**Hand-over after the visit to the polar survey group**

They photograph the deep seabed from an icebreaker and have nothing of their own to do it with. They want a camera platform, with no propulsion of its own, that hangs on the ship's wire and drifts 2 to 4 m above the bottom. They'll take two a year.

What they need:

- Work at 3,800 m, in sea water near 0 °C.
- One flash-lit picture every 20 s for 8 h. Pictures are read on deck without opening anything that must stay dry.
- Camera and light aimed by hand, from straight down to 30° forward.
- Live to the ship: salinity, temperature, depth, oxygen, and height above the bottom for the winch driver.
- Everything hangs from and talks through their 17.3 mm armoured coaxial wire. The joint to it is ours.
- At most 2.1 m long, 1.05 m wide and 1.1 m high without lifting gear. The ship's block leaves 2.0 m from the underside to where the bare wire starts.
- At most 300 kg in air as delivered, with strength for another 148 kg of instruments. They move instruments between cruises with hand tools, and must then be able to level the platform again.
- Waves can raise the pull on the wire to 1.5 times the weight. On deck the platform may be knocked sideways with a force equal to its weight.
- Their chargers are 24 V. The load aboard should stay within 75 W.
- Crews plug up in gloves, in the dark. A plug in the wrong place must do no harm, and one action on deck must make everything safe.

Price: they have €60,000 for each platform, without the measuring instruments, which come from a separate grant.

Processes and suppliers are up to us.

# The design

**What the wire has to carry**

At the limits of the brief the platform weighs 300 + 148 = 448 kg. With the wave factor the wire pulls 448 × 9.81 × 1.5 = 6.6 kN. That isn't much for steel, so headroom and handling will shape the lifting gear more than strength does.

I hang the frame on three wire legs from one ring. Four legs would be the obvious choice, but on a stiff frame one of them easily hangs slack. Two legs go to lugs at the rear and one to a plate at the front with five holes at 72 mm pitch. Moving the front shackle along 288 mm levels the platform lengthwise after instruments have moved; I expect 2 to 3° a hole. Each rear leg has a turnbuckle with 40 mm of travel between stops, held by lock nuts. Turned singly they level the platform across; turned together they add a little lengthwise.

The front leg is flat: from the second hole it runs 789 mm along for 692 mm up, or 49° from plumb. At 45° the ring would stand at 933 + 789 = 1,722 mm. Shackle, clevis and wire socket add 307 mm, which makes 2,029 mm and breaks the 2.0 m limit. With the ring at 1,490 mm, on the other hand, the front leg would lie at 66° in the foremost hole, and wire slings aren't meant to work flatter than 60° from plumb. So I draw the ring at 1,625 mm, where the front leg takes about 0.68 of the load, 4.5 kN. In the foremost hole, with both turnbuckles turned in, it lies at 59° and takes 0.88 times the load, 5.8 kN, on a 2 t shackle; a rear leg takes up to 4.1 kN, when one turnbuckle is in and the other out.

A common front shackle, 48 mm long inside, would lay the flat leg's thimble on the edge of the tow plate, to wear there. I use one of 100 mm. At 59° the middle of the thimble then stands 120 mm × cos 59° = 62 mm above the hole; plate and thimble need 55 mm, so it hangs clear in all five holes. The sea cable passes under the plate, because over it a leg in one of the two foremost holes would chafe it.

The wire's armour is potted to a cone in a stainless socket, which screws into a clevis. Two set screws in keyways and a jam nut lock it against the wire's twist. The core leaves between the clevis's cheeks. I fit no swivel, so the platform turns as the wire twists.

**A frame that can be rearranged**

A closed hull would look after its contents, but every new instrument would need a new opening. I choose an open cage, 1,829 × 914 × 914 mm, of 60.3 × 3.9 mm pipe with bought elbows that round off its corners. If one cross tube took the whole front leg at mid-span, it would see 5.8 kN × 0.854 m / 4 = 1.24 kN·m. On a section modulus of 9.16 cm³ that is 135 MPa, under three fifths of the yield of S235.

Stainless pipe would need no coating. The price aim decides for mild steel, sawn, coped, welded and hot-dip galvanised. Each pipe has 13 mm holes that drain it and also take M12 bolts.

Welded instrument mounts would be lighter, but moving one means cutting and galvanising again. Instead I bolt in thirteen lengths of bought 41 mm slotted channel. If all 148 kg sits mid-span on one deck channel that already carries about 50 kg, the moment in waves is (2,180 + 740) N × 0.854 m / 4 = 623 N·m. Counting the flanges alone, at 3.7 cm³, that is 168 MPa against 235. In bending it holds, but an open channel on its side also twists under such a load, so the instruments have to be spread over several channels. U-bolts tie the layers together. They'd squeeze the open channels shut, so a steel block stands inside at each one.

**Keep the sea out, or let it in**

The battery is two 12 V 42 Ah lead-acid blocks. A dry cylinder round them needs a 237 mm bore. At the stress I accept in the other housings, its aluminium tube alone would weigh about 36 kg. A bought oil-filled battery with a rubber diaphragm has about 10 kg of case and fittings before oil, and no pressure across its walls. It stands at the rear between four acetal chocks, under two channels with rubber pads that follow the case as it shrinks at depth. The junction box is oil-filled too: a milled acetal body under a membrane.

Flash, camera and telemetry electronics need to be dry. One shared housing would save seals, but the camera must tilt and the 325 V bank should be kept apart, so there are three. Titanium would need no anodes, but the price aim rules it out. I turn them from thick 6061-T6 tube, hard anodised, with a zinc anode on each. The worst hoop stress in a plain wall is in the telemetry tube's 75 mm seal land: 2 × 38 × 49.5² / (49.5² − 37.5²) = 178 MPa, against a yield of about 240. Each cap has two O-rings with PTFE back-up rings on the dry side. The camera looks through a 37 mm thick acrylic cone that the sea presses into its seat.

**Light, lens and leads**

Light scattered close to the lens fogs a picture, so the lamp hangs at the rear and the camera 1.2 m ahead of it. The bank stores ½ × 11,200 µF × 325² = 592 J, which every 20 s is 30 W. Its charger draws 2.1 A.

No joint aboard is powered. Lamp and camera each turn on two M10 bolts with nylon friction washers. A sideways knock of one weight on the lamp, with all 3.3 kg taken at its guard ring, gives 32.4 N × 0.292 m = 9.5 N·m. The camera, with 7 kg taken at its window, gives 8.7 N·m. I estimate that the bolts hold 15 N·m.

The CTD profiler, oxygen sensor, pump and altimeter are bought. The first three ride in a welded stainless rod cage, which comes out through the front as a unit once the junction box is off it. The pump draws water through the conductivity cell and then past the oxygen sensor.

Leads run in the open, tied to rods and channels. Battery, 24 V outlets, shorting plug, camera, signals, sea cable and lamp each have their own contact pattern or shell, so 24 V can't be plugged into a signal port or the lamp. One shorting plug on the junction box switches everything on. Pulling it cuts every outlet and dumps the flash bank.

At two a year nothing pays for a mould. Sheet parts are laser-cut and bent, plastic ones milled, turned or laser-cut, and only the reflector is spun.

Assembly starts with the welded and galvanised cage. Then come blocks and channels, battery, altimeter, rod cage, junction box, flash housing, lamp and camera, bridle and leads. The shorting plug goes in last. Each aluminium housing is built on one cap and vacuum-tested through its relief valve.

**Check against the note**

- Depth: hoop stress in the plain walls leaves a margin of 1.3 at 380 bar. The housings, with the screw holes that thin the telemetry tube's ends, and the lamp's glass dome are to be tested under pressure.
- Sea water near 0 °C: to be tested. Zinc beside stainless bolts will go first and needs inspection.
- Picture every 20 s: to be tested; 50 W goes in for the 30 W stored.
- 8 h: 1,008 Wh / 75 W = 13.4 h nominal; to be tested cold.
- Pictures from 2 to 4 m: to be tested.
- Reading on deck: met, by USB through the camera's supply connector.
- Aim of 0 to 30°: met; the lamp reaches 50° forward and the camera 40°.
- Live data and height over the coaxial core: to be tested on the full wire.
- Joint to the 17.3 mm wire: the potted cone is to be proof-loaded.
- Size: met, 1.84 × 0.93 × 0.97 m over bolt heads and leads.
- Headroom: met, 1.93 m as drawn, or 1.98 m with the front leg in the rearmost hole and both turnbuckles turned out. That leaves 18 mm, so the sling's order must limit the legs' length.
- Mass: met by estimate, 260 kg against 300, with room for some 6 kg of oil that isn't drawn.
- Another 148 kg, and waves: met in the pipe frame. The channels need the load spread, and their twist is to be tested under a proof load. The sling is rated 0.8 t against 672 kg, and no leg lies flatter than 59° from plumb. But that rating assumes equal legs, 0.8 t / 1.5 = 0.53 t or 5.2 kN each, and the front one takes 5.8 kN in the foremost hole: missed there, so the front leg needs thicker rope. The maker must confirm the rating with these legs, the turnbuckles and the long shackle; to be tested. The front thimble is looked at before each cast.
- Moving instruments and levelling: moving is met, with spanners and hex keys. Levelling is met within the reach of the trim. Lengthwise, the five holes and the turnbuckles follow the centre of gravity over about 0.18 m, so all 148 kg may shift 0.18 × 408 / 148 = 0.50 m; where that range lies is still to be worked out. Across, with one turnbuckle in and the other out, they follow it 1,020 mm × 20 / 350 = 58 mm to either side. By estimate the battery with its tray and channels, 65 kg at 78 mm off the middle, draws the centre of gravity of the 260 kg platform 65 × 78 / 260 = 20 mm to its side; the rest nearly balances. All 148 kg may then sit (58 × 408 − 20 × 260) / 148 = 125 mm off the middle on the battery's side, or 195 mm on the other; further out, instruments must be placed in balance.
- Sideways knock: met in the pipes, where one weight at mid-span gives 4.4 kN × 0.854 m / 4 = 0.94 kN·m, or 102 MPa against 235, and at the battery chocks, where 0.43 kN falls on four M6 screws that hold about 5 kN each; instruments held by friction are to be tested.
- 24 V and 75 W: 24 V is met. The load is 24 × 2.9 A = 70 W by estimate; that margin is thin, so the draw is to be tested.
- Wrong plugs: different kinds can't be swapped. The flash lead in a 1 A outlet draws 2.1 A and blows the fuse: missed, so the flash lead needs a pattern of its own at both ends, as another 24 V lead in the flash housing would do the same. Other mix-ups among the 24 V plugs and among the signal plugs are to be tested. A housing's lead pushed into the shorting plug's socket would pass current to the other outlets with that plug pulled, so the plug and its socket have a pattern of their own, with five contacts against the leads' four. Plugging in gloves isn't shown: the CTD's sleeves stand 4 mm apart, so they need a key or wider ports.
- One safe action: met for every 24 V outlet. The battery's own lead stays live as far as the junction box, behind the battery's fuse. The group has yet to say if that will do; otherwise the battery needs a relay that opens when the shorting plug is pulled. The bank should fall below 50 V in 10 s, to be tested.
- Price: not costed; it must be, against the €60,000, before release. Galvanised steel, bought channel, aluminium housings and the absence of moulds serve it.

design.py (build123d, millimetres) builds the pieces and their assembly, and ends with product, the parts list, where each made piece names the folder of its shop programs. Its other words: bodies: what moves as one, the first standing still; joins: how the copies of a body hold; joints: a tree, each at 0 in the pose drawn; holds_by: the pair that keeps a setting, or hand, or load; cables: drawn only; order: each copy with the way it comes from, and how far; show: about six seconds of the product at work; stands: false if it is held, hung or bolted down; mounted: what a wall, door or bench holds; slack: loose by nature, but captive; part_of: the larger machine; carries: the load of its use; yearly: how many are made in a year; spec: the ratings, loads, sizes and flows of such a product; tools: tool points with their payload. Part 1 of 5:

FILE: design.py
import math
from functools import cache

from build123d import *


# ---------------------------------------------------------------- standard parts
PITCH = {3: 0.5, 4: 0.7, 5: 0.8, 6: 1, 8: 1.25, 10: 1.5, 11.11: 1.27, 12: 1.5, 14: 1.5, 15.88: 1.41, 20: 2.5, 30: 1.5}  # of cut threads; those for gland, hose tails and sensor are fine
TAP_DRILL = {3: 2.5, 4: 3.3, 5: 4.2, 6: 5, 8: 6.8, 10: 8.5, 11.11: 9.9, 12: 10.5, 14: 12.5, 15.88: 14.5, 30: 28.5}
CLEARANCE = {3: 3.4, 4: 4.5, 5: 5.5, 6: 6.6, 8: 9, 10: 11}
HEX = {5: (8, 3.5, 4.7, 6.2), 6: (10, 4, 5.2, 7), 8: (13, 5.3, 6.8, 9.2), 10: (16, 6.4, 8.4, 11.4), 12: (18, 7.5, 10.8, 14.4), 20: (30, 12.5, 18, 18)}  # flats, head, nut, lock nut
SOCKET_HEAD = {3: (5.5, 2.5), 4: (7, 3), 5: (8.5, 4), 6: (10, 5)}  # ISO 4762: head, key
BUTTON_HEAD = {6: (10.5, 3.3, 4)}  # ISO 7380: head, height, key
COUNTERSINK = 2.24  # ISO 10642: head over thread
WASHER = {6: (6.4, 12, 1.6), 8: (8.4, 16, 1.6), 10: (10.5, 20, 2), 12: (13, 24, 2.5)}  # ISO 7089: bore, outside, thickness
LARGE_WASHER = {8: (8.4, 24, 2), 10: (10.5, 30, 2.5), 12: (13, 37, 3)}  # ISO 7093
LOCK_WASHER = {5: (5.1, 9.2, 1.2), 6: (6.1, 11.8, 1.6), 10: (10.2, 18.1, 2.2)}  # DIN 127 B; other screws in tapped holes are set with medium thread lock, but those of end caps and anodes with zinc paste
STANDOFF_D, STANDOFF_H, TALL_STANDOFF_H = 4.2, 8, 25  # self-clinching, M3
PORT, PORT_DEPTH = 11.11, 15  # 7/16-20 UNF port of a wet-mate bulkhead connector
POWER_PORT = 15.88  # 5/8-18 UNF
BULKHEAD = dict(thread=PORT, stem=12.7, flats=19, collar=8, body=16, top=30)
POWER_BULKHEAD = dict(thread=POWER_PORT, stem=12.7, flats=25, collar=8, body=24, top=34)
LAMP_BULKHEAD = dict(thread=POWER_PORT, stem=12.7, flats=22, collar=8, body=20, top=34)
BANK_SOCKET = dict(tail=14, stem=10, flange=30, collar=3, screws=23, body=18, top=14)
GLAND = dict(thread=12, stem=8, flats=15, collar=5, top=21)  # M12 x 1.5 cable gland, EN 62444
PLUG = dict(sleeve=23, start=12, sleeve_top=40, body=16, body_top=52, tail=12, top=64)
POWER_PLUG = dict(sleeve=36, start=10, sleeve_top=58, body=24, body_top=66, tail=16, top=78)
LAMP_PLUG = dict(sleeve=28, start=10, sleeve_top=44, body=20, body_top=56, tail=13, top=68)
BANK_PLUG = dict(sleeve=24, start=4, sleeve_top=17, body=16, body_top=20, tail=10, top=24)
RELIEF_STEM, RELIEF_FLATS, RELIEF_COLLAR, RELIEF_HEAD, RELIEF_H = 10, 17, 6, 15, 14  # relief valve, 7/16-20 UNF
SEA_CABLE, POWER_CABLE, LAMP_LEAD, LEAD, PIGTAIL, CORE, CORE_PITCH = 10, 12, 10, 8, 6, 2, 4
ANODE_D, ANODE_H = 24, 12
SEAM = 0.6  # the groove where two parts of a sensor meet
CLAMP_BAND, CLAMP_BAND_T = 12.7, 0.8  # worm-drive hose clamp
TAPE_W, TAPE_T = 13, 0.5
TIE_W, TIE_T, THIN_TIE = 7.6, 1.3, 1.5

# ---------------------------------------------------------------- pipe cage
LENGTH, WIDTH, HEIGHT = 1829, 914, 914
PIPE, PIPE_WALL = 60.3, 3.9  # 2 inch schedule 40
PIPE_R = PIPE / 2
END_X, SIDE_Y = LENGTH / 2 - PIPE_R, WIDTH / 2 - PIPE_R
LOW_Z, TOP_Z = PIPE_R, HEIGHT - PIPE_R
CORNER_R = 76.2  # ASME B16.9 long-radius elbow for 2 inch pipe
RAIL_END, POST_FOOT, POST_TOP = END_X - CORNER_R, LOW_Z + CORNER_R, TOP_Z - CORNER_R
CORNER_SET = CORNER_R * (1 - math.cos(math.radians(45)))  # the end tubes meet the middle of each elbow
END_TUBE_X, END_TUBE_Z = END_X - CORNER_SET, TOP_Z - CORNER_SET
UPRIGHT_X, CROSS_X = 300, 442
HORN = 15  # a coped end stops this far from the axis of the pipe that it meets
COPE = (0, 0, PIPE_R + 0.1)  # centre across, centre short of the other pipe's axis, radius
CORNER_COPE = (-2, 0, 32)  # the same, to sit on an elbow
DRAIN, VENT = 13, 8  # every pipe floods and drains; the same holes take M12 bolts
HOLE_BREAK, EDGE_BREAK = 1, 0.5  # the pipes' holes are countersunk, by this at the crown and less at the flanks; shackle holes, and the edges of plates too large to tumble, are chamfered
DECK_Z, CAMERA_Z, KEEL_Z = 520, 225, 125  # heights of the cross channels
BOLT_HOLES_Z = (KEEL_Z, CAMERA_Z, DECK_Z, 620)
SIDE_HOLES_Z = (KEEL_Z, CAMERA_Z, 590, 790)
RAIL_HOLES_X = (130, 380, 620, 770)
CROSS_HOLES_Y, END_HOLES_Y = (-330, -130, 130, 330), (-290, -130, 130, 290)
VENT_SET = 45  # from the axis of the pipe that is met
PLATE_T, PLATE_CORNER, SHACKLE_HOLE, TUBE_HOLE = 20, 8, 20, PIPE + 0.4
PLATE_X0, PLATE_X1, PLATE_Z0, PLATE_Z1 = 397, 905, 812, 968
TRIM_X0, TRIM_PITCH, TRIM_HOLES, TRIM_Z, TRIM_USED = 505, 72, 5, 933, 1  # each hole further forward lifts the front by 2 to 3 degrees
TRIM_POINTS = [(TRIM_X0 + k * TRIM_PITCH, TRIM_Z) for k in range(TRIM_HOLES)]
LUG_Y, LUG_TOP_W, LUG_FOOT_W, LUG_UP, LUG_DOWN, LUG_HOLE_UP = 350, 62, 104, 90, 52, 60

# ---------------------------------------------------------------- strut channels and their fittings
STRUT, STRUT_T, STRUT_OPENING, STRUT_CORNER, STRUT_RETURN = 41, 2.5, 22, 4, 7.5
SLOT_W, SLOT_L, SLOT_PITCH = 14, 28, 50
SQUARE_W, SQUARE_T = 40, 5  # channel plates pass a bolt's load into the channel's walls
DECK_TOP = DECK_Z + STRUT / 2
STRINGER_TOP = DECK_TOP + STRUT
REAR_WEB_X, MID_WEB_X, FORE_WEB_X = -END_X + PIPE_R, UPRIGHT_X - PIPE_R, UPRIGHT_X + PIPE_R  # where webs lie on the pipes
DECK_XS = (REAR_WEB_X + STRUT / 2, -MID_WEB_X + STRUT / 2, MID_WEB_X - STRUT / 2)
STRINGER_X0, STRINGER_L, STRINGER_SPAN = -892, 1280, 466
KERB_X0, KERB_L = -787, 395
BEARER_XS, BEARER_L = (-767, -475), 550
HOLD_DOWN_L, HOLD_DOWN_YS = 340, (-93, 194)
U_ROD, U_SPAN, U_THREAD, U_SPARE = 8, 50, 25, 16  # square U-bolts, whose nuts are tightened to 8 N m, or 5 kN a leg
FOOT_L, FOOT_W, FOOT_T, FOOT_BOLT_SET = 76, 46, 6, 22  # the feet of the CTD's cage
U_LONG, U_SHORT = 2 * STRUT + SQUARE_T + U_SPARE, STRUT + FOOT_T + U_SPARE  # legs, from the seat
BLOCK_L, BLOCK_PLAY, BLOCK_NOSE_W, BLOCK_R = 40, 0.3, 18, 3  # a block in the cross channel bears the squeeze of each U-bolt
BRACKET_T, BRACKET_W, BRACKET_R, BRACKET_FOOT, BRACKET_BOLT, BRACKET_TIP, BRACKET_SPARE = 5, 40, 6.5, 45, 28, 30, 44
NYLON_T = WASHER[10][2]

# ---------------------------------------------------------------- battery, bought complete; it and the junction box are full of oil, which is not drawn
BATTERY_X, BATTERY_Y = -648, 78
TRAY_X0, TRAY_X1, TRAY_W, TRAY_T, TRAY_WINDOW, TRAY_BOLT_Y = -822, -455, 420, 10, (150, 290), 75
ROD_X, ROD_L = 157, 360
PAD_X, PAD_T, PAD_HEAD, PAD_STEM, PAD_SQUEEZE = 91, 25, 33, 20, 6  # rubber in the hold-down channels presses with 2 kN in all, and follows the case as it shrinks by 2 at depth
CHOCK_X, CHOCK_Y, CHOCK_T, CHOCK_PLAY, CHOCK_SCREW_X, CHOCK_SCREW_YS = (95, 146), (155, 210), 25, 1, 135, (165, 195)  # corner stops
CASE_W, CASE_L, CASE_WALL, CASE_R = 246, 403, 8, 14
TUB_H, HOOD_H = 194, 92
FLANGE_W, FLANGE_L, FLANGE_T, FLANGE_R = 300, 457, 20, 8
HOOD_WINDOW, HOOD_WINDOW_R, HOOD_EDGE_R = (135, 340), 12, 5
HOOD_RECESS, HOOD_RECESS_R, HOOD_RECESS_DEPTH = (30, 370), 4, 2  # one each side of the window; the pads stand in them
HOOD_DRAIN, HOOD_DRAIN_X, HOOD_DRAIN_UP = 8, 102, 6  # the sea runs out at the far end, below valve and outlet
FRAME_T, TAPPED_T, FRAME_SET = 6, 8, 2  # clamp frames stand back from the flange's edges
CASE_SCREW_X, CASE_SCREW_Y, CASE_SCREWS, CASE_SCREW_L, POST_SCREW_L = 136, 215, (5, 7), 60, 12
DIAPHRAGM_T, CROWN_W, CROWN_L, CROWN_H, CROWN_R, CROWN_DRAFT = 4, 200, 350, 20, 30, 15
BEAD_W, BEAD_H, GLAND_T = 4, 0.8, 3.4  # the bead is pressed flat on the tub's rim, and the nuts of valve and outlet squeeze the rubber to this
VALVE_Y, OUTLET_Y, VALVE_STEM = -95, -20, 12
CELL_W, CELL_L, CELL_H, POST_X, POST_Y, POST_D, POST_H, POST_THREAD = 197, 165, 170, 75, 68.5, 16, 4, 12  # 12 V 42 Ah block with M6 inserts
TAG_T, TAGS = 0.8, {5: (5.3, 9.5, 18), 6: (6.4, 12, 21.5)}  # ring terminals: hole, ring, length from the stud
CELL_PITCH = CELL_L + 2  # oil runs between the blocks
FUSE_PITCH = CELL_PITCH - 2 * POST_Y  # the MIDI fuse that links the blocks
WEDGE_T, WEDGE_SQUEEZE, WEDGE_HEAD, WEDGE_TAB = 20, 0.5, 30, 16
SIDE_GAP, END_GAP = (CASE_W - CELL_W) / 2 - CASE_WALL, (CASE_L - CELL_L - CELL_PITCH) / 2 - CASE_WALL  # between the cells and the tub
SEPARATOR_T, SEPARATOR_WINDOW, SEPARATOR_PLAY, TAB_PLAY = 6, (190, 90), 1, 0.4
BATTERY_Z = DECK_TOP + TRAY_T
BATTERY_H = TUB_H + DIAPHRAGM_T + HOOD_H
CASE_HOLES = sorted({(CASE_SCREW_X * (2 * i / (CASE_SCREWS[0] - 1) - 1), CASE_SCREW_Y * (2 * j / (CASE_SCREWS[1] - 1) - 1))
                     for i in range(CASE_SCREWS[0]) for j in range(CASE_SCREWS[1]) if i in (0, CASE_SCREWS[0] - 1) or j in (0, CASE_SCREWS[1] - 1)})
TRAY_HOLES = [(BATTERY_X + s * ROD_X, y - BATTERY_Y) for s in (-1, 1) for y in HOLD_DOWN_YS] + [(x, s * TRAY_BOLT_Y) for x in BEARER_XS for s in (-1, 1)]
CHOCK_SCREWS = [(CHOCK_SCREW_X, y) for y in CHOCK_SCREW_YS]
TRAY_CHOCK_HOLES = [(BATTERY_X + i * x, j * y) for i in (-1, 1) for j in (-1, 1) for x, y in CHOCK_SCREWS]

# ---------------------------------------------------------------- CTD in its rod cage
CAGE_ROD, CAGE_Y, CAGE_TOP_Z = 10, 109, 800
CAGE_POST_XS = (-293, -81, 233, 483)
CAGE_LOW_Z = DECK_TOP + FOOT_T + CAGE_ROD / 2
CAGE_MID_Z = (CAGE_LOW_Z + CAGE_TOP_Z) / 2
CAGE_RAIL_L = CAGE_POST_XS[-1] - CAGE_POST_XS[0] + CAGE_ROD
CAGE_POST_L, CAGE_TIE_L = CAGE_TOP_Z - CAGE_LOW_Z - CAGE_ROD, 2 * CAGE_Y - CAGE_ROD
FLAT_T, FLAT_W, FLAT_L, FLAT_PITCH, FLAT_HOLES, FLAT_XS = 5, 22, 2 * CAGE_Y + CAGE_ROD, 25, 7, (-275, -140, 278)
BED_W, BED_XS, BED_SLOT = 40, (-115, 345), (16, 5)
EYE_X, EYE_D, EYE_ROD = 730, 52, 8
NOSE_R, NOSE_ANGLE = 15, 24  # bend radius, half the angle
CTD_D, CTD_X0, CTD_L, CTD_Y, CTD_Z, CTD_PORT_R, CTD_SEAM = 99, -135, 590, -15, 665, 27, 527
SADDLE_W, SADDLE_T, SADDLE_H, SADDLE_SCREW, SADDLE_THREAD = 80, 25, 70, 26, 17
SADDLE_Z = CAGE_LOW_Z + CAGE_ROD / 2 + FLAT_T
GUARD_X0, GUARD_L, GUARD_T, GUARD_TOP, GUARD_SIDE, GUARD_Y, GUARD_Z = -185, 256, 2, 45, 56, -100, 700
GUARD_PITCH, GUARD_HOLES, GUARD_TOP_HOLE, GUARD_SIDE_HOLE, GUARD_ROW, GUARD_SCREWED = 42, 6, 22, 18, 24, (2, 3)
GUARD_XS = [GUARD_L / 2 + (i - (GUARD_HOLES - 1) / 2) * GUARD_PITCH for i in range(GUARD_HOLES)]
BAR_ANODE = (60, 20, 6)
SENSOR_D, SENSOR_Y, SENSOR_RISE, SENSOR_CLAMP_X = 42, -80, 44, 290
OXYGEN_X0, OXYGEN_L, OXYGEN_NOSE, OXYGEN_NOSE_L, OXYGEN_SEAMS = 190, 175, 30, 14, (118, 129, 161)
PLENUM_D, PLENUM_L, PLENUM_DISH, PLENUM_DISH_DEPTH, KEEL_W, KEEL_DROP = 46, 68, 24, 3, 24, 56
KEEL_BLEND = 9
PLENUM_BORE_L, PLENUM_ROOM, PLENUM_ROOM_L, PLENUM_PORT, PLENUM_PORT_L = 24, 16, 44, 14, 11  # inlet and outlet are M14 x 1.5
RISER_PLUG, RISER_PLUG_L, RISER_THREAD, RISERS_Z = 10, 8, 11, (38, 22)  # the risers of inlet and outlet are drilled through the keel; their taped plugs bear only the pump's 0.2 bar
BLEED, BLEED_Z = 2, 19  # the air leaves by this hole in the roof, the highest point of the pumped path, as the platform goes under
FLUSH_SCREW, FLUSH_SCREW_L, FLUSH_DROP = 6, 8, 31  # it closes the hole by which the membrane is rinsed on deck
PUMP_X0, PUMP_L, PUMP_HEAD, PUMP_PORT = 120, 215, 34, 20
HOSE, HOSE_WAY, HOSE_BEND, HOSE_LOOP_X, BARB_D, BARB_L, WATERWAY = 12, 14, 36, 400, 10, 16, 8  # 9 x 12 hose, and the hole that it passes
TAIL_STEM, TAIL_FLATS, TAIL_COLLAR = 8, 17, 6
CELL_D, CELL_X0, CELL_X1 = 16, -175, 61  # the conductivity cell
SPACER_T, LINK_SPACER_L = 20, 44
SENSOR_SPACER_TRIM = [(-14, 70), (-40, 70), (-56, 44), (-78, 30), (-90, 30)]  # from the CTD's axis; it blunts the horns

# ---------------------------------------------------------------- altimeter, behind the CTD
ALTIMETER_D, ALTIMETER_L, ALTIMETER_Y, ALTIMETER_Z, ALTIMETER_FACE = 48, 200, 225, 400, 40
JAW_W, JAW_H, JAW_T, JAW_GAP, JAW_SCREW, JAW_THREAD = 86, 35, 25, 1, 35, 26  # cradle and jaw close on a rubber liner
CRADLE_W, CRADLE_BOLT = 136, 56

# ---------------------------------------------------------------- junction box
BOX_X, BOX_Y = -252, 16
BOX_Z = CAGE_TOP_Z + CAGE_ROD / 2 + FLAT_T
LID_L, LID_W, LID_T, LID_R, LID_BOLT_SET = 296, 176, 6, 3, 10
BOX_L, BOX_W, BOX_H, BOX_WALL, BOX_FLOOR, BOX_INNER_R, BOX_R = 240, 136, 68, 14, 14, 11, 3
MEMBRANE_T, MEMBRANE_FITTED, MEMBRANE_FRAME_T = 3, 2.5, 3  # a screwed frame under the lid squeezes the membrane by a sixth
SEAWAY_W, SEAWAY_H = 16, 2  # the sea reaches the membrane through a notch at each end of the rim
REBATE_DEPTH, REBATE_RIM, REBATE_R, REBATE_PLAY = MEMBRANE_FITTED + MEMBRANE_FRAME_T + SEAWAY_H, 3, 11, 0.8
LAND_X, LAND_Y, LAND_CORNER, LAND_THREAD = (BOX_L - BOX_WALL - REBATE_RIM) / 2, (BOX_W - BOX_WALL - REBATE_RIM) / 2, 3, 12
LAND_SCREWS = [(i * x, j * y) for x, y in ((LAND_X / 5, LAND_Y), (3 * LAND_X / 5, LAND_Y), (LAND_X - LAND_CORNER, LAND_Y - LAND_CORNER), (LAND_X, LAND_Y / 3)) for i in (-1, 1) for j in (-1, 1)]
BOX_PORT_Z, BOX_POWER_X, BOX_LINK_X, BOX_FAR_XS = 30, -70, 70, (-50, 10, 70)
FILL_X, FILL_Z = 94, 48
BOX_TAPE_X, BOX_TAPE_FOOT = 40, 6
DOWEL, DOWEL_WALL, DOWEL_L, DOWELS = 3, 0.6, 12, [(-60, 0), (60, 0)]  # ISO 8752 spring pins
LID_BOLTS = [(i * (LID_L / 2 - LID_BOLT_SET), j * (LID_W / 2 - LID_BOLT_SET)) for i in (-1, 1) for j in (-1, 1)]
BASE_SCREWS = [(x - BOX_X, s * 2 * FLAT_PITCH - BOX_Y) for x in FLAT_XS[:2] for s in (-1, 1)]

# ---------------------------------------------------------------- boards: length, width, span of the screws across
BOARD_T, BOARD_HOLE, BOARD_SET, BOARD_R = 1.6, 3.2, 5, 2
JUNCTION_BOARD, FLASH_BOARD, TIMER_BOARD, LINK_BOARD = (150, 66, 56), (160, 80, 46), (84, 56, 46), (120, 48, 38)
JUNCTION_TERMINALS = {"battery": (-52, -26), "telemetry": (50, -26), "flash": (-45, 26), "switch": (5, 26), "camera": (50, 26)}
FUSE_PEG, FUSE_PEGS = 2.4, {"main": (-60, -8), "flash": (-60, 8), "camera": (60, 8), "telemetry": (60, -8)}  # each ATO fuse holder stands on a peg
FLASH_TERMINALS = {"supply": (-73, 9), "trigger": (-73, -9), "interlock": (-58, -34), "bank": (73, 8), "head": (73, -10)}
TIMER_TERMINALS = {"supply": (-35, 8), "trigger": (-35, -8), "camera": (35, 0)}
LINK_TERMINALS = {"supply": (-53, 7), "ctd": (-53, -7), "sea": (-40, 15)}

# ---------------------------------------------------------------- pressure housings for 40 MPa
SPIGOT_PLAY, BREAK = 0.18, 1  # bores and spigots are anodised, which takes half of the play; threads and anode seats are masked
# The seats of the caps' screws are cut after anodising, so each screw bonds its cap to the tube, and a housing's anode guards all three parts: under 1 ohm from it to each
BOND_SEAT, BOND_SEAT_DEPTH = 8, 0.5
CAP_VENT, JACK = (0, -11), 6  # a relief valve on each housing, which also takes the vacuum pump; two screws in the jacking threads push a cap off its tube
CAN_D, CAN_BORE, CAN_SEAL, CAN_MOUTH, CAN_MOUTH_L, CAN_LEAD, CAN_SEAL_L = 120, 88, 90, 92, 16.5, 2.5, 42
CAP_T, SPIGOT_L, CAN_SCREW_SET, CAN_SCREWS, CAN_JACK_PCD = 22, 38, 9, 3, 106
BACKUP_T = 1.4  # a PTFE back-up ring lies on the dry side of each O-ring and closes the gap behind it; the grooves are wider by this, as in ISO 3601-2
SCARF_W, SCARF_ANGLE = 0.1, 30  # the slanted cut by which a back-up ring is sprung over its spigot; the pressure closes it
CAN_ORING, CAN_GROOVES, CAN_ORING_ROOM, CAN_GROOVE_D = (84.6, 3.5), (20, 29), 4.7, 84.6
CAN_GROOVE_W, CAN_BACKUP = CAN_ORING_ROOM + BACKUP_T, (CAN_GROOVE_D, CAN_SEAL, BACKUP_T)
CAP_PORTS, CAP_ANODE = [(-22, 8), (22, 8)], (0, -36)
BOSS_CAP_D, BOSS_CAP_H, HANDLE_PCD, HANDLE_DEPTH = 36, 30, 83, 12
FLASH_X, FLASH_Y0, FLASH_L = -367, -284, 630
CAMERA_Y, CAMERA_REACH, CAMERA_L, CAMERA_BELOW = -25, 95, 220, 105  # the last is the tube below the pivot
WINDOW_RIM, WINDOW_CONE, WINDOW_GROOVE, LENS_ROOM, LENS_LAND = 10, 27, 2.5, 50, 2
WINDOW_MOUTH, WINDOW_LEAD, WINDOW_THROAT = 93, 3.5, 32  # the seat runs on past the window's small face, which is 1.125 times as wide (ASME PVHO-1)
RETAINER_T, RETAINER_BORE, RETAINER_PCD = 6, 80, 105
LINK_D, LINK_BORE, LINK_SEAL, LINK_SEAL_L, LINK_L = 99, 73, 75, 26, 250
LINK_X0, LINK_Y, LINK_Z, LINK_CLAMP_XS = -5, 47, 750, (58, 210)
LINK_CAP_T, LINK_BLANK_T, LINK_SPIGOT_L, LINK_PCD = 20, 30, 22, 87
LINK_ORING, LINK_GROOVES, LINK_ORING_ROOM, LINK_GROOVE_D = (70.3, 3), (5, 13.5), 4, 70.3
LINK_GROOVE_W, LINK_BACKUP = LINK_ORING_ROOM + BACKUP_T, (LINK_GROOVE_D, LINK_SEAL, BACKUP_T)
LINK_PORTS, LINK_ANODE = [(-21, 4), (21, 4), (0, 24)], (-34, 0)
CHASSIS_T, CHASSIS_FLANGE, CHASSIS_HOLE_UP, CHASSIS_HOLE_Y, CHASSIS_VENT = 2, 20, 13, 17, 6
CHASSIS_NOTCH, CHASSIS_TAB_Y = 6, 11  # a channel's corners are notched, and its sides are bent in as tabs
CAPACITOR_D, CAPACITOR_L, CAPACITOR_POST, CAPACITOR_POST_H, CAPACITOR_POSTS, CAPACITOR_THREAD, BANK_X = 63, 120, 13, 5, 28, 9, 325  # two cans lie base to base
STOP_L, STOP_W, STOP_T, STOP_SCREW_Y = 10, 40, 12, 12
STOP_XS = [BANK_X + s * (CAPACITOR_L + STOP_L / 2) for s in (-1, 1)]
MODULE_X0, MODULE_L, MODULE_W, MODULE_SCREW_SET, LENS_D, LENS_L = 93, 40, 50, 8, 40, 28
FLASH_CHASSIS = dict(length=476, width=62, drop=27, board=FLASH_BOARD, board_x=96, both=True, holes=[(x, s * STOP_SCREW_Y) for x in STOP_XS for s in (-1, 1)])
CAMERA_CHASSIS = dict(length=132, width=62, drop=27, board=TIMER_BOARD, board_x=50, both=False, holes=[(MODULE_X0 + MODULE_SCREW_SET, 0), (MODULE_X0 + MODULE_L - MODULE_SCREW_SET, 0)])
LINK_CHASSIS = dict(length=170, width=52, drop=24, board=LINK_BOARD, board_x=98)
DISC_D, DISC_T, DISC_GLAND = CAN_BORE - 1, 10, (0, 18)
LENS_DISC_T, LENS_DISC_HOLE, LENS_DISC_SCREW, LENS_DISC_THREAD = 8, LENS_D + 1, 19, 10
LINER_T, STRAP_T, STRAP_W, STRAP_R, STRAP_FLAT, STRAP_GAP, STRAP_BOLT, STRAP_END = 2, 3, 30, 4, 4, 3, 80, 91  # rubber-lined split clamps
STRAP_IN = CAN_D / 2 + LINER_T
BOSS_H, BOSS_FOOT, BOSS_HEAD, BOSS_HEAD_T = 13, 20, 36, 5
BOSS_FACE = STRAP_IN + STRAP_T + BOSS_H

# ---------------------------------------------------------------- flash head; depths are from its pivot
LAMP_Y, LAMP_REACH, LAMP_TILT, LAMP_HALF = -275, 82, 16, 70
AIM = 30  # lamp and camera are aimed up to this far forward of straight down
LAMP_RANGE = [-37, 34]
CAMERA_RANGE = [-18, 40]  # until the housing meets the channel below or beside its pivot
YOKE_T, YOKE_W, YOKE_R, YOKE_UP, YOKE_DOWN, YOKE_HOLE, HEAD_PCD = 3, 75, 4, 20, 55, 28, 40
YOKE_HALF = LAMP_HALF + NYLON_T + YOKE_T
HEAD_D, HEAD_L = 56, 82
DOME_D, DOME_WALL, DOME_L, DOME_FLANGE, DOME_FLANGE_T, DOME_PLAY, SEAT_T = 30, 5, 78, 38, 10, 0.1, 1  # the flange is ground, so that the gap behind the seal stays small
DOME_ORING, DOME_GROOVE, DOME_ORING_ROOM, DOME_MOUTH, DOME_LEAD, DOME_BEVEL = (38, 2.5), 42, 3.4, 43.4, 1.2, 0.5
DOME_GROOVE_W, DOME_BACKUP = DOME_ORING_ROOM + BACKUP_T, (DOME_FLANGE, DOME_GROOVE, BACKUP_T)
XENON_BASE, XENON_BASE_IN, XENON_BASE_OUT, XENON_L, XENON_D = 18, 12, 18, 45, 7  # the opaque base reaches past seat, seal and bezel, so the whole arc lies in the reflector
BEZEL_T, BEZEL_BORE, BEZEL_PCD = 4, 32, 49
REFLECTOR_T, REFLECTOR_TOP, REFLECTOR_RIM, REFLECTOR_H, REFLECTOR_LIP, REFLECTOR_R = 1.5, 31, 97, 125, 7, 4  # inside radii and depth
REFLECTOR_VENT, REFLECTOR_VENT_Z, REFLECTOR_VENT_TURN = 3, 32, 130
RING_R, RING_ROD, RING_DOWN = 123, 10, 292
ARM_T, ARM_W, ARM_R, ARM_AT, ARM_DROP, ARMS = 3, 16, 4, 40, 62, 4
ARM_SLOPE = math.degrees(math.atan2(RING_R - ARM_AT, RING_DOWN - YOKE_DOWN - ARM_DROP))
ARM_RUN = math.hypot(RING_R - ARM_AT, RING_DOWN - YOKE_DOWN - ARM_DROP) - RING_ROD / 2 - 0.05

# ---------------------------------------------------------------- bridle and termination
APEX_X, APEX_Z, APEX_TURN = -212, 1625, -50  # at this height no leg lies flatter than 60 degrees from plumb, in any trim
LINK_RING_R, LINK_RING_BAR = 44, 11
ROPE, THIMBLE_R, THIMBLE_BAR, THIMBLE_L, FERRULE_D, FERRULE_L, CRIMPS = 6.4, 15, 9, 46, 13, 34, 3
TURNBUCKLE_STUD, TURNBUCKLE_FLATS, TURNBUCKLE_L, TURNBUCKLE_OUT, TURNBUCKLE_SWAGE, TURNBUCKLE_SET, TURNBUCKLE_TRAVEL = 12, 22, 80, 24, 45, 230, 40  # one in each rear leg, drawn at mid travel
SHACKLE = dict(bar=12.5, pin=16, gap=21, length=48, bow=33, eye=30)  # 1/2 inch bow shackle, 2 t
LONG_SHACKLE = dict(SHACKLE, length=100, bow=46)  # at the front, where it holds the thimble clear of the tow plate in all five holes
MAIN_SHACKLE = dict(bar=19, pin=22, gap=32, length=71, bow=51, eye=46)  # 3/4 inch, 4.75 t
HANG = 0.2  # left between links that bear on each other
CLEVIS_D, CLEVIS_END, CLEVIS_TOP, CLEVIS_GAP, CLEVIS_ROOT, CLEVIS_ROOT_R = 76, 32, 125, 46, 55, 9
CLEVIS_FLATS, CLEVIS_FLAT_UP, CLEVIS_HOLE, CLEVIS_WAY = 68, 24, 24, 40
CLEVIS_BOLT, CLEVIS_BOLT_L, BOLT_HEAD, BOLT_HEAD_H, BOLT_FLATS, BOLT_CROSS_HOLE = 20, 96, 36, 12, 30, 4  # a shoulder bolt, with the shank and thread of DIN 1445
BOLT_SHANK, BOLT_SHANK_L, BOLT_RELIEF, BOLT_RELIEF_L = CLEVIS_HOLE - 0.2, CLEVIS_FLATS + 1, 16.4, 5  # both cheeks bear on the plain shank, and the nut stops on its shoulder
SLEEVE_D, SLEEVE_BORE, SLEEVE_L = 34, 24.5, 13  # two sleeves on the bolt keep the shackle in the middle, off the sea cable
CASTLE_H, CASTLE_HEX, CASTLE_CROWN, CASTLE_SLOT = 22, 16, 28, 4.5  # DIN 935 M20
SOCKET_THREAD, SOCKET_PITCH, SOCKET_IN, SOCKET_THREAD_L, SOCKET_RELIEF_L, THREAD_RUN = 55, 2, 42, 56, 4, 6
SOCKET_D, SOCKET_COLLAR_L, SOCKET_FLATS, SOCKET_TIP, SOCKET_L = 66, 22, 60, 32, 127
# Two set screws stand in keyways in the socket's thread, against the wire's twist. The keyways come under them at every half turn, wherever the threads start;
# the screws go in there, and a slotted nut is then jammed on the clevis to take up the thread's play
LOCK_SCREW, LOCK_SCREW_L, LOCK_DOWN, KEYWAY_W, KEYWAY_L = 8, 16, 10, 8.5, 13
JAM_D, JAM_FACE, JAM_H, JAM_SLOT = 75, 67, 11, (3, 7)  # ISO 2982 KM 11
WIRE, WIRE_HOLE, CONE_D, CONE_L, CONE_PLAY, TAIL_L = 17.3, 18, 44, 64, 0.05, 170  # armoured tow wire, potted to a cone
LIFT, WIRE_L = 400, 60
MAIN_PIN_Z = APEX_Z + LINK_RING_R - LINK_RING_BAR / 2 - MAIN_SHACKLE["pin"] / 2 - HANG
CLEVIS_Z = MAIN_PIN_Z + MAIN_SHACKLE["pin"] / 2 + MAIN_SHACKLE["length"] - BOLT_SHANK / 2 - HANG
TAIL_Z = CLEVIS_Z + CLEVIS_TOP - SOCKET_IN
SHIP_Z = TAIL_Z + TAIL_L + LIFT

BASE = (Align.CENTER, Align.CENTER, Align.MIN)
HUNG = (Align.CENTER, Align.CENTER, Align.MAX)
UP, DOWN, FORE, AFT, NEAR, FAR = Rot(0, 0, 0), Rot(180, 0, 0), Rot(0, 90, 0), Rot(0, -90, 0), Rot(90, 0, 0), Rot(-90, 0, 0)  # where a piece's z points


# ================================================================ shared sketches and features
def polar(radius, count, start=0):
    return [(radius * math.cos(math.radians(start + 360 * k / count)), radius * math.sin(math.radians(start + 360 * k / count))) for k in range(count)]


def half_section(points):
    """A turned outline of (radius, z) points."""
    with BuildSketch(Plane.XZ) as section:
        with BuildLine():
            Polyline(*points, close=True)
        make_face()
    return section.sketch


def bent_strip(points, thickness, radius):
    """The section of a strip along a centre line, with bends of that inside radius."""
    with BuildSketch() as section:
        with BuildLine() as middle:
            FilletPolyline(*points, radius=radius + thickness / 2)
        trace(middle.line, line_width=thickness)
    return section.sketch


def band_normals(circles):
    """The angle at which a taut band leaves each of the circles (x, y, r), listed anticlockwise."""
    return [math.atan2(y1 - y0, x1 - x0) - math.acos((r0 - r1) / math.hypot(x1 - x0, y1 - y0)) for (x0, y0, r0), (x1, y1, r1) in zip(circles, circles[1:] + circles[:1])]


def wrapped(circles, grow=0):
    """The outline that a taut band takes round them."""
    normals = band_normals(circles)
    rim = lambda circle, a: (circle[0] + (circle[2] + grow) * math.cos(a), circle[1] + (circle[2] + grow) * math.sin(a))
    with BuildSketch() as outline:
        with BuildLine():
            for k, circle in enumerate(circles):
                come, go = normals[k - 1], normals[k]
                if circle[2] + grow:
                    ThreePointArc(rim(circle, come), rim(circle, come + (go - come) % math.tau / 2), rim(circle, go))
                Line(rim(circle, go), rim(circles[(k + 1) % len(circles)], go))
        make_face()
    return outline.sketch


def pilot_depth(d, depth):
    return depth + 3 * PITCH[d]


def tap_holes(d, depth, drilled=None):
    """Tapped holes at the current locations; the tap drill goes on below the thread."""
    Cylinder(d / 2, depth, align=HUNG, mode=Mode.SUBTRACT)
    Cylinder(TAP_DRILL[d] / 2, drilled or pilot_depth(d, depth), align=HUNG, mode=Mode.SUBTRACT)


def sunk_holes(bore, rim, depth):
    """Holes with a 90 degree countersink at the current locations; bore and rim are radii."""
    add(Solid.revolve(half_section([(0, -depth), (bore, -depth), (bore, bore - rim), (rim + 1, 1), (0, 1)]).face(), 360, Axis.Z), rotation=(0, 0, 45), mode=Mode.SUBTRACT)


def countersunk_holes(d, depth):
    """Holes for countersunk screws at the current locations."""
    sunk_holes(CLEARANCE[d] / 2, COUNTERSINK * d / 2, depth)


def board_holes(size, x=0):
    return [(x + i * (size[0] / 2 - BOARD_SET), j * size[2] / 2) for i in (-1, 1) for j in (-1, 1)]


def radial(radius, z, count, start=90):
    return [Rot(0, 0, start + 360 * k / count) * Pos(radius, 0, z) * FORE for k in range(count)]


# ================================================================ standard parts
def hexagon(flats, height):
    """A chamfered hexagon standing on z = 0."""
    corner, cut = flats / math.sqrt(3), 0.062 * flats
    with BuildPart() as head:
        with BuildSketch():
            RegularPolygon(corner, 6)
        extrude(amount=height)
        revolve(half_section([(0, 0), (0.49 * flats, 0), (corner + 0.1, cut), (corner + 0.1, height - cut), (0.49 * flats, height), (0, height)]), Axis.Z, mode=Mode.INTERSECT)
    return head.part


def shank(d, length):
    tip = min(0.12 * d, 0.6)
    return [(0, -length), (d / 2 - tip, -length), (d / 2, tip - length)]


def key_socket(top, flats, depth):
    with BuildSketch(Plane.XY.offset(top - depth)) as socket:
        RegularPolygon(flats / 2, 6, major_radius=False)
    return socket.sketch


@cache
def make_hex_bolt(d, length):
    with BuildPart() as bolt:
        revolve(half_section([*shank(d, length), (d / 2, 0), (0, 0)]), Axis.Z)
        add(hexagon(*HEX[d][:2]))
    return bolt.part


@cache
def make_cap_screw(d, length):
    head, key = SOCKET_HEAD[d]
    with BuildPart() as screw:
        revolve(half_section([*shank(d, length), (d / 2, 0), (head / 2, 0), (head / 2, 0.9 * d), (0.45 * head, d), (0, d)]), Axis.Z)
        extrude(key_socket(d, key, 0.55 * d), d, mode=Mode.SUBTRACT)
    return screw.part


@cache
def make_button_screw(d, length):
    head, height, key = BUTTON_HEAD[d]
    with BuildPart() as screw:
        with BuildSketch(Plane.XZ):
            with BuildLine():
                Polyline((0.4 * d, height), (0, height), *shank(d, length), (d / 2, 0), (head / 2, 0), (head / 2, 0.15 * height))
                RadiusArc((head / 2, 0.15 * height), (0.4 * d, height), -d)
            make_face()
        revolve(axis=Axis.Z)
        extrude(key_socket(height, key, 0.6 * height), d, mode=Mode.SUBTRACT)
    return screw.part


@cache
def make_countersunk_screw(d, length):
    head = COUNTERSINK * d
    with BuildPart() as screw:
        revolve(half_section([*shank(d, length), (d / 2, (d - head) / 2), (head / 2, 0), (0, 0)]), Axis.Z)
        extrude(key_socket(0, 0.6 * d, 0.45 * d), d, mode=Mode.SUBTRACT)
    return screw.part


@cache
def make_nut(d, locking=True):
    flats, _, height, locked = HEX[d]
    with BuildPart() as nut:
        add(hexagon(flats, height))
        if locking:
            with Locations((0, 0, height)):
                Cone(0.47 * flats, 0.4 * flats, locked - height, align=BASE)
        Hole(d / 2)
    return nut.part


@cache
def make_washer(bore, outside, thickness):
    with BuildPart() as washer:
        Cylinder(outside / 2, thickness, align=BASE)
        Hole(bore / 2)
    return washer.part


@cache
def make_rod(d, length):
    with BuildPart() as rod:
        Cylinder(d / 2, length, align=HUNG)
        chamfer(rod.edges().filter_by(GeomType.CIRCLE), 0.06 * d)
    return rod.part


@cache
def make_dowel():
    with BuildPart() as dowel:
        Cylinder(DOWEL / 2, DOWEL_L, align=BASE)
        chamfer(dowel.edges().filter_by(GeomType.CIRCLE), 0.2)
        Hole(DOWEL / 2 - DOWEL_WALL)
    return dowel.part


@cache
def make_oring(bore, cord):
    with BuildPart() as ring:
        Torus((bore + cord) / 2, cord / 2)
    return ring.part


@cache
def make_backup_ring(bore, outside, thickness):
    with BuildPart() as ring:
        add(make_washer(bore, outside, thickness))
        with Locations(Pos((bore + outside) / 4, 0, thickness / 2) * Rot(SCARF_ANGLE, 0, 0)):
            Box(outside - bore, 4 * thickness, SCARF_W, mode=Mode.SUBTRACT)
    return ring.part


@cache
def make_hexagon_standoff():
    with BuildPart() as standoff:
        with BuildSketch():
            RegularPolygon(5.5 / 2, 6, major_radius=False)
        extrude(amount=STANDOFF_H)
        Cylinder(3 / 2, 6, align=HUNG)
        with Locations((0, 0, STANDOFF_H)):
            Cylinder(3 / 2, 6, align=HUNG, mode=Mode.SUBTRACT)
    return standoff.part


@cache
def make_bulkhead(thread, stem, flats, collar, body, top):
    """A bulkhead connector; its face O-ring lies under the hexagon."""
    with BuildPart() as connector:
        revolve(half_section([*shank(thread, stem), (thread / 2, 0), (body / 2, 0), (body / 2, top - 1), (body / 2 - 1, top), (0, top)]), Axis.Z)
        add(hexagon(flats, collar))
    return connector.part


def plug(cable, mate, sleeve, start, sleeve_top, body, body_top, tail, top):
    """A plug moulded onto a cable of that diameter; its locking sleeve screws onto its bulkhead connector."""
    bore, seat = mate["body"] / 2, mate["top"]
    with BuildPart() as moulding:
        revolve(half_section([(bore, start), (sleeve / 2 - 1, start), (sleeve / 2, start + 1), (sleeve / 2, sleeve_top - 3), (body / 2, sleeve_top),
                              (body / 2, body_top), (tail / 2, top), (cable / 2, top), (cable / 2, seat), (bore, seat)]), Axis.Z)
    return moulding.part


@cache
def make_plug(cable):
    return plug(cable, BULKHEAD, **PLUG)


@cache
def make_power_plug():
    return plug(POWER_CABLE, POWER_BULKHEAD, **POWER_PLUG)


@cache
def make_lamp_plug():
    return plug(LAMP_LEAD, LAMP_BULKHEAD, **LAMP_PLUG)


@cache
def make_bank_plug():
    return plug(PIGTAIL, BANK_SOCKET, **BANK_PLUG)


SOCKET_SCREWS = [(i * BANK_SOCKET["screws"] / 2, j * BANK_SOCKET["screws"] / 2) for i in (-1, 1) for j in (-1, 1)]


@cache
def make_bank_socket(tail, stem, flange, collar, screws, body, top):
    with BuildPart() as socket:
        revolve(half_section([*shank(tail, stem), (tail / 2, 0), (body / 2, 0), (body / 2, top - 1), (body / 2 - 1, top), (0, top)]), Axis.Z)
        with BuildSketch():
            RectangleRounded(flange, flange, (flange - screws) / 2)
            with Locations(*SOCKET_SCREWS):
                Circle(CLEARANCE[3] / 2, mode=Mode.SUBTRACT)
        extrude(amount=collar)
    return socket.part


@cache
def make_gland(thread, stem, flats, collar, top):
    """Its domed nut is drawn tight on the pigtail."""
    with BuildPart() as gland:
        revolve(half_section([*shank(thread, stem), (thread / 2, top - 2), (thread / 2 - 2, top), (0, top)]), Axis.Z)
        add(hexagon(flats, collar))
        with Locations((0, 0, collar + 3)):
            add(hexagon(flats, top - collar - 7))
        Hole(PIGTAIL / 2)
    return gland.part


@cache
def make_relief_valve():
    """It lets pressure out of a housing; pulled by its head, it vents the housing before a cap is drawn."""
    head = RELIEF_HEAD / 2
    with BuildPart() as valve:
        revolve(half_section([*shank(PORT, RELIEF_STEM), (PORT / 2, 0), (PORT / 2, RELIEF_COLLAR + 2), (head, RELIEF_COLLAR + 2), (head, RELIEF_H - 1), (head - 1, RELIEF_H), (0, RELIEF_H)]), Axis.Z)
        add(hexagon(RELIEF_FLATS, RELIEF_COLLAR))
    return valve.part


@cache
def make_set_screw(d, length):
    with BuildPart() as screw:
        revolve(half_section([*shank(d, length), (d / 2, 0), (0, 0)]), Axis.Z)
        extrude(key_socket(0, d / 2, d / 2), d, mode=Mode.SUBTRACT)
    return screw.part


@cache
def make_anode():
    with BuildPart() as anode:
        Cylinder(ANODE_D / 2, ANODE_H, align=BASE)
        fillet(anode.edges().sort_by(Axis.Z)[-1], 2)
        Hole(CLEARANCE[5] / 2)
    return anode.part


def band(circles, width, thickness, lock_on, lock_angle, lock, screw=0):
    """A hose clamp or cable tie drawn tight round circles in XY, with its lock on one of them."""
    x, y, r = circles[lock_on]
    with BuildPart() as strap:
        extrude(wrapped(circles, thickness), width / 2, both=True)
        with Locations(Pos(x, y) * Rot(0, 0, lock_angle) * Pos(r + lock[0] / 2, 0)):
            Box(*lock)
            if screw:
                with Locations(Pos(0.5, lock[1] / 2) * FAR):
                    add(hexagon(screw, screw))
        extrude(wrapped(circles), width, both=True, mode=Mode.SUBTRACT)
    return strap.part


def hose_clamp(circles, lock_on, lock_angle):
    return band(circles, CLAMP_BAND, CLAMP_BAND_T, lock_on, lock_angle, (10, 22, CLAMP_BAND + 2), 7)


def cable_tie(circles, lock_on, lock_angle):
    return band(circles, TIE_W, TIE_T, lock_on, lock_angle, (6, 9, TIE_W + 3))


def strut(length, first_slot):
    """Slotted 41 x 41 channel along x from 0; the web's outside is z = 0 and the opening looks up."""
    half, curl = STRUT / 2, (STRUT - STRUT_OPENING) / 4
    lip, crest = STRUT_OPENING / 2, STRUT - curl
    with BuildPart() as channel:
        with BuildSketch(Plane.YZ):
            with BuildLine():
                FilletPolyline((0, 0), (half, 0), (half, crest), radius=STRUT_CORNER)
                ThreePointArc((half, crest), (half - curl, STRUT), (lip, crest))
                Polyline((lip, crest), (lip, STRUT - STRUT_RETURN), (lip + STRUT_T, STRUT - STRUT_RETURN), (lip + STRUT_T, crest))
                ThreePointArc((lip + STRUT_T, crest), (half - curl, STRUT - STRUT_T), (half - STRUT_T, crest))
                FilletPolyline((half - STRUT_T, crest), (half - STRUT_T, STRUT_T), (0, STRUT_T), radius=STRUT_CORNER - STRUT_T)
                Line((0, STRUT_T), (0, 0))
            make_face()
            mirror(about=Plane.YZ)
        extrude(amount=length)
        with BuildSketch():
            with Locations(*[(first_slot + k * SLOT_PITCH, 0) for k in range(int((length - first_slot - SLOT_L / 2) // SLOT_PITCH) + 1)]):
                SlotOverall(SLOT_L, SLOT_W)
        extrude(amount=STRUT_T, mode=Mode.SUBTRACT)
    return channel.part


@cache
def make_channel_plate(bolt):
    with BuildPart() as plate:
        Box(SQUARE_W, SQUARE_W, SQUARE_T, align=BASE)
        Hole(CLEARANCE[bolt] / 2)
    return plate.part


@cache
def make_cross_channel():
    return strut(WIDTH, (WIDTH / 2 - SLOT_PITCH / 2) % SLOT_PITCH)


@cache
def make_long_channel():
    return strut(STRINGER_L, SLOT_PITCH / 2)


@cache
def make_kerb_channel():
    return strut(KERB_L, BEARER_XS[0] - KERB_X0)


@cache
def make_bearer_channel():
    return strut(BEARER_L, SLOT_PITCH)


@cache
def make_hold_down_channel():
    return strut(HOLD_DOWN_L, HOLD_DOWN_L / 2 % SLOT_PITCH)


# ================================================================ pipe cage
@cache
def make_elbow():
    """It turns about the y axis, from +x to +z."""
    with BuildPart() as elbow:
        with BuildSketch():
            with Locations((CORNER_R, 0)):
                Circle(PIPE_R)
                Circle(PIPE_R - PIPE_WALL, mode=Mode.SUBTRACT)
        revolve(axis=Axis((0, 0, 0), (0, -1, 0)), revolution_arc=90)
    return elbow.part


def pipe_mouths(z, along):
    """Where a hole through a pipe comes out on either side."""
    return [Pos(0, 0, z) * Plane((0, 0, 0), z_dir=Vector(along) * s).location * Pos(0, 0, PIPE_R) for s in (1, -1)]


def drilled_pipe(z0, z1, holes):
    """A pipe along z. holes: (z, direction, diameter), through both walls."""
    with BuildPart() as pipe:
        with BuildSketch(Plane.XY.offset(z0)):
            Circle(PIPE_R)
            Circle(PIPE_R - PIPE_WALL, mode=Mode.SUBTRACT)
        extrude(amount=z1 - z0)
        for z, along, d in holes:
            with Locations(*pipe_mouths(z, along)):
                sunk_holes(d / 2, d / 2 + HOLE_BREAK, 2 * PIPE_WALL)
    return pipe.part


def coped_pipe(z0, z1, cope, holes):
    """A pipe along z between the axes of two others, which run along x."""
    across, short, radius = cope
    with BuildPart() as pipe:
        add(drilled_pipe(z0 + HORN, z1 - HORN, holes))
        with Locations(Pos(0, across, z0 + short) * FORE, Pos(0, across, z1 - short) * FORE):
            Hole(radius, PIPE)
    return pipe.part


RAIL_HOLES = [(s * x, (0, 1, 0), DRAIN) for s in (-1, 1) for x in RAIL_HOLES_X]
POST_HOLES = [*[(z, (1, 0, 0), DRAIN) for z in BOLT_HOLES_Z], *[(z, (0, 1, 0), DRAIN) for z in SIDE_HOLES_Z]]
UPRIGHT_HOLES = [*POST_HOLES, *[(z, (0, 1, 0), VENT) for z in (LOW_Z + VENT_SET, TOP_Z - VENT_SET)]]
CROSS_HOLES = [*[(z, (0, 1, 0), DRAIN) for z in CROSS_HOLES_Y], *[(s * (SIDE_Y - VENT_SET), (0, 1, 0), VENT) for s in (-1, 1)]]
END_HOLES = [(z, (1, 1, 0), DRAIN) for z in END_HOLES_Y]


@cache
def make_rail():
    return drilled_pipe(-RAIL_END, RAIL_END, RAIL_HOLES)


@cache
def make_end_post():
    return drilled_pipe(POST_FOOT, POST_TOP, POST_HOLES)


@cache
def make_upright():
    return coped_pipe(LOW_Z, TOP_Z, COPE, UPRIGHT_HOLES)


@cache
def make_cross_tube():
    return coped_pipe(-SIDE_Y, SIDE_Y, COPE, CROSS_HOLES)


@cache
def make_end_tube():
    return coped_pipe(-SIDE_Y, SIDE_Y, CORNER_COPE, END_HOLES)


@cache
def make_tow_plate():
    with BuildPart() as plate:
        with BuildSketch():
            with Locations(((PLATE_X0 + PLATE_X1) / 2, (PLATE_Z0 + PLATE_Z1) / 2)):
                RectangleRounded(PLATE_X1 - PLATE_X0, PLATE_Z1 - PLATE_Z0, PLATE_CORNER)
        extrude(amount=PLATE_T)
        with Locations((CROSS_X, TOP_Z), (END_TUBE_X, END_TUBE_Z)):
            Hole(TUBE_HOLE / 2)
        with Locations(*TRIM_POINTS):
            Hole(SHACKLE_HOLE / 2)
        chamfer(plate.edges().filter_by(Plane.XY), EDGE_BREAK)
    return plate.part

@cache
def make_lug():
    with BuildPart() as lug:
        with BuildSketch() as outline:
            Polygon((-LUG_FOOT_W / 2, -LUG_DOWN), (LUG_FOOT_W / 2, -LUG_DOWN), (LUG_TOP_W / 2, LUG_UP), (-LUG_TOP_W / 2, LUG_UP), align=None)
            fillet(outline.vertices(), PLATE_CORNER)
        extrude(amount=PLATE_T)
        Hole(TUBE_HOLE / 2)
        with Locations((0, LUG_HOLE_UP)):
            Hole(SHACKLE_HOLE / 2)
        chamfer(lug.edges().filter_by(GeomType.CIRCLE).filter_by(lambda edge: math.isclose(edge.radius, SHACKLE_HOLE / 2)), EDGE_BREAK)
    return lug.part


def u_bolt(leg):
    """Its seat is z = 0, and the legs point up."""
    with BuildPart() as bolt:
        with BuildLine(Plane.XZ) as path:
            FilletPolyline((-U_SPAN / 2, leg), (-U_SPAN / 2, -U_ROD / 2), (U_SPAN / 2, -U_ROD / 2), (U_SPAN / 2, leg), radius=U_ROD)
        with BuildSketch(Plane.XY.offset(leg)):
            with Locations((-U_SPAN / 2, 0)):
                Circle(U_ROD / 2)
        sweep(path=path.line)
    return bolt.part


@cache
def make_long_u_bolt():
    return u_bolt(U_LONG)


@cache
def make_short_u_bolt():
    return u_bolt(U_SHORT)


BLOCK_BACK, BLOCK_FRONT, BLOCK_EYE = STRUT_CORNER, STRUT - STRUT_RETURN - BLOCK_PLAY, (STRUT + U_SPAN) / 2  # from the outside of the channel's web
BLOCK_TIP = BLOCK_EYE + BLOCK_NOSE_W / 2
BLOCK_BODY, BLOCK_NOSE = (BLOCK_L, STRUT - 2 * STRUT_T - BLOCK_PLAY, BLOCK_R), (BLOCK_NOSE_W, STRUT_OPENING - 1, BLOCK_R)


@cache
def make_channel_block():
    """It stands between a channel's flanges, which close on it. Its nose reaches out between the lips, and the U-bolt's leg through it keeps it in place."""
    with BuildPart() as block:
        for section, top in ((BLOCK_BODY, BLOCK_FRONT), (BLOCK_NOSE, BLOCK_TIP)):
            with BuildSketch(Plane.XY.offset(BLOCK_BACK)):
                RectangleRounded(*section)
            extrude(amount=top - BLOCK_BACK)
        with Locations(Pos(0, 0, BLOCK_EYE) * NEAR):
            Hole(CLEARANCE[U_ROD] / 2)
    return block.part


def bracket_line(reach):
    return [(BRACKET_T / 2, BRACKET_FOOT), (BRACKET_T / 2, BRACKET_T / 2), (reach + BRACKET_TIP, BRACKET_T / 2)]


def bracket(reach):
    """An angle whose foot lies on x = 0 and whose leg lies on y = 0."""
    with BuildPart() as angle:
        extrude(bent_strip(bracket_line(reach), BRACKET_T, BRACKET_R), BRACKET_W / 2, both=True)
        with Locations(Pos(0, BRACKET_BOLT) * FORE, Pos(BRACKET_SPARE, 0) * NEAR, Pos(reach, 0) * NEAR):
            Hole(CLEARANCE[10] / 2, 2 * BRACKET_T)
    return angle.part


@cache
def make_lamp_bracket():
    return bracket(LAMP_REACH)


@cache
def make_camera_bracket():
    return bracket(CAMERA_REACH)


# ================================================================ battery
@cache
def make_battery_tray():
    with BuildPart() as tray:
        with BuildSketch():
            with Locations(((TRAY_X0 + TRAY_X1) / 2, 0)):
                RectangleRounded(TRAY_X1 - TRAY_X0, TRAY_W, PLATE_CORNER)
            with Locations((BATTERY_X, 0)):
                RectangleRounded(*TRAY_WINDOW, 20, mode=Mode.SUBTRACT)
        extrude(amount=TRAY_T)
        chamfer(tray.edges().filter_by(Plane.XY), EDGE_BREAK)
        with Locations(*TRAY_HOLES):
            Hole(10 / 2)
        with Locations(*TRAY_CHOCK_HOLES):
            Hole(6 / 2)
    return tray.part


@cache
def make_battery_chock():
    """It lies round a corner of the tub, whose round lower edge leads it in."""
    with BuildPart() as chock:
        with BuildSketch():
            with Locations((sum(CHOCK_X) / 2, sum(CHOCK_Y) / 2)):
                RectangleRounded(CHOCK_X[1] - CHOCK_X[0], CHOCK_Y[1] - CHOCK_Y[0], 3)
            RectangleRounded(CASE_W + 2 * CHOCK_PLAY, CASE_L + 2 * CHOCK_PLAY, CASE_R + CHOCK_PLAY, mode=Mode.SUBTRACT)
        extrude(amount=CHOCK_T)
        with Locations(*CHOCK_SCREWS):
            Hole(CLEARANCE[6] / 2)
    return chock.part


@cache
def make_hold_down_pad():
    """Its head lies on the inside of a channel's web, which is y = 0, and its stem stands out between the lips."""
    with BuildPart() as pad:
        with BuildSketch():
            Rectangle(PAD_HEAD, STRUT - STRUT_T - STRUT_RETURN - 0.5, align=(Align.CENTER, Align.MAX))
            Rectangle(PAD_STEM, STRUT - STRUT_T + HOOD_RECESS_DEPTH + PAD_SQUEEZE, align=(Align.CENTER, Align.MAX))
        extrude(amount=PAD_T)
    return pad.part


def case_ring(thickness, inset, opening, hole):
    with BuildPart() as ring:
        with BuildSketch():
            RectangleRounded(FLANGE_W - 2 * inset, FLANGE_L - 2 * inset, FLANGE_R)
            RectangleRounded(CASE_W + 2 * opening, CASE_L + 2 * opening, CASE_R + opening, mode=Mode.SUBTRACT)
            with Locations(*CASE_HOLES):
                Circle(hole / 2, mode=Mode.SUBTRACT)
        extrude(amount=thickness)
    return ring.part


def case_half(height):
    """Tub and hood are moulded in one piece with their flanges."""
    with BuildPart() as shell:
        with BuildSketch():
            RectangleRounded(CASE_W, CASE_L, CASE_R)
        extrude(amount=height)
        fillet(shell.edges().group_by(Axis.Z)[0], CASE_R - 1)
        with BuildSketch(Plane.XY.offset(CASE_WALL)):
            RectangleRounded(CASE_W - 2 * CASE_WALL, CASE_L - 2 * CASE_WALL, CASE_R - CASE_WALL)
        extrude(amount=height, mode=Mode.SUBTRACT)
        fillet(shell.faces().filter_by(Plane.XY).sort_by(Axis.Z)[1].edges(), CASE_R - CASE_WALL - 1)
        with Locations((0, 0, height - FLANGE_T)):
            add(case_ring(FLANGE_T, 0, -CASE_WALL / 2, CLEARANCE[6]))
    return shell.part


@cache
def make_battery_tub():
    return case_half(TUB_H)


@cache
def make_battery_hood():
    with BuildPart() as hood:
        add(case_half(HOOD_H))
        with BuildSketch():
            RectangleRounded(*HOOD_WINDOW, HOOD_WINDOW_R)
        extrude(amount=CASE_WALL, mode=Mode.SUBTRACT)
        fillet(hood.faces().sort_by(Axis.Z)[0].inner_wires()[0].edges(), HOOD_EDGE_R)
        with BuildSketch():
            with GridLocations(2 * PAD_X, 0, 2, 1):
                RectangleRounded(*HOOD_RECESS, HOOD_RECESS_R)
        extrude(amount=HOOD_RECESS_DEPTH, mode=Mode.SUBTRACT)
        with Locations(*[Pos(s * HOOD_DRAIN_X, -FLANGE_L / 2, HOOD_H - HOOD_DRAIN_UP) * NEAR for s in (-1, 1)]):
            Hole(HOOD_DRAIN / 2, (FLANGE_L - CASE_L) / 2 + CASE_R)
    return hood.part


@cache
def make_clamp_frame():
    return case_ring(FRAME_T, FRAME_SET, FRAME_SET, CLEARANCE[6])


@cache
def make_tapped_frame():
    return case_ring(TAPPED_T, FRAME_SET, FRAME_SET, 6)


def crown(wall=0):
    """The raised middle of the diaphragm, or the oil room under it."""
    with BuildPart() as body:
        with BuildSketch():
            RectangleRounded(CROWN_W - 2 * wall, CROWN_L - 2 * wall, CROWN_R - wall)
        extrude(amount=CROWN_H + DIAPHRAGM_T - wall, taper=CROWN_DRAFT)
        fillet(body.edges().group_by(Axis.Z)[-1], 2 * DIAPHRAGM_T - wall)
    return body.part


@cache
def make_diaphragm():
    with BuildPart() as diaphragm:
        with BuildSketch():
            RectangleRounded(FLANGE_W, FLANGE_L, FLANGE_R)
            with Locations(*CASE_HOLES):
                Circle(CLEARANCE[6] / 2, mode=Mode.SUBTRACT)
        extrude(amount=DIAPHRAGM_T)
        with BuildSketch():
            for inset, mode in (((CASE_WALL - BEAD_W) / 2, Mode.ADD), ((CASE_WALL + BEAD_W) / 2, Mode.SUBTRACT)):
                RectangleRounded(CASE_W - 2 * inset, CASE_L - 2 * inset, CASE_R - inset, mode=mode)
        extrude(amount=-BEAD_H)
        add(crown())
        add(crown(DIAPHRAGM_T), mode=Mode.SUBTRACT)
        for y, d in ((VALVE_Y, VALVE_STEM), (OUTLET_Y, POWER_PORT)):
            with Locations((0, y)):
                Hole(d / 2 + 0.1)
    return diaphragm.part
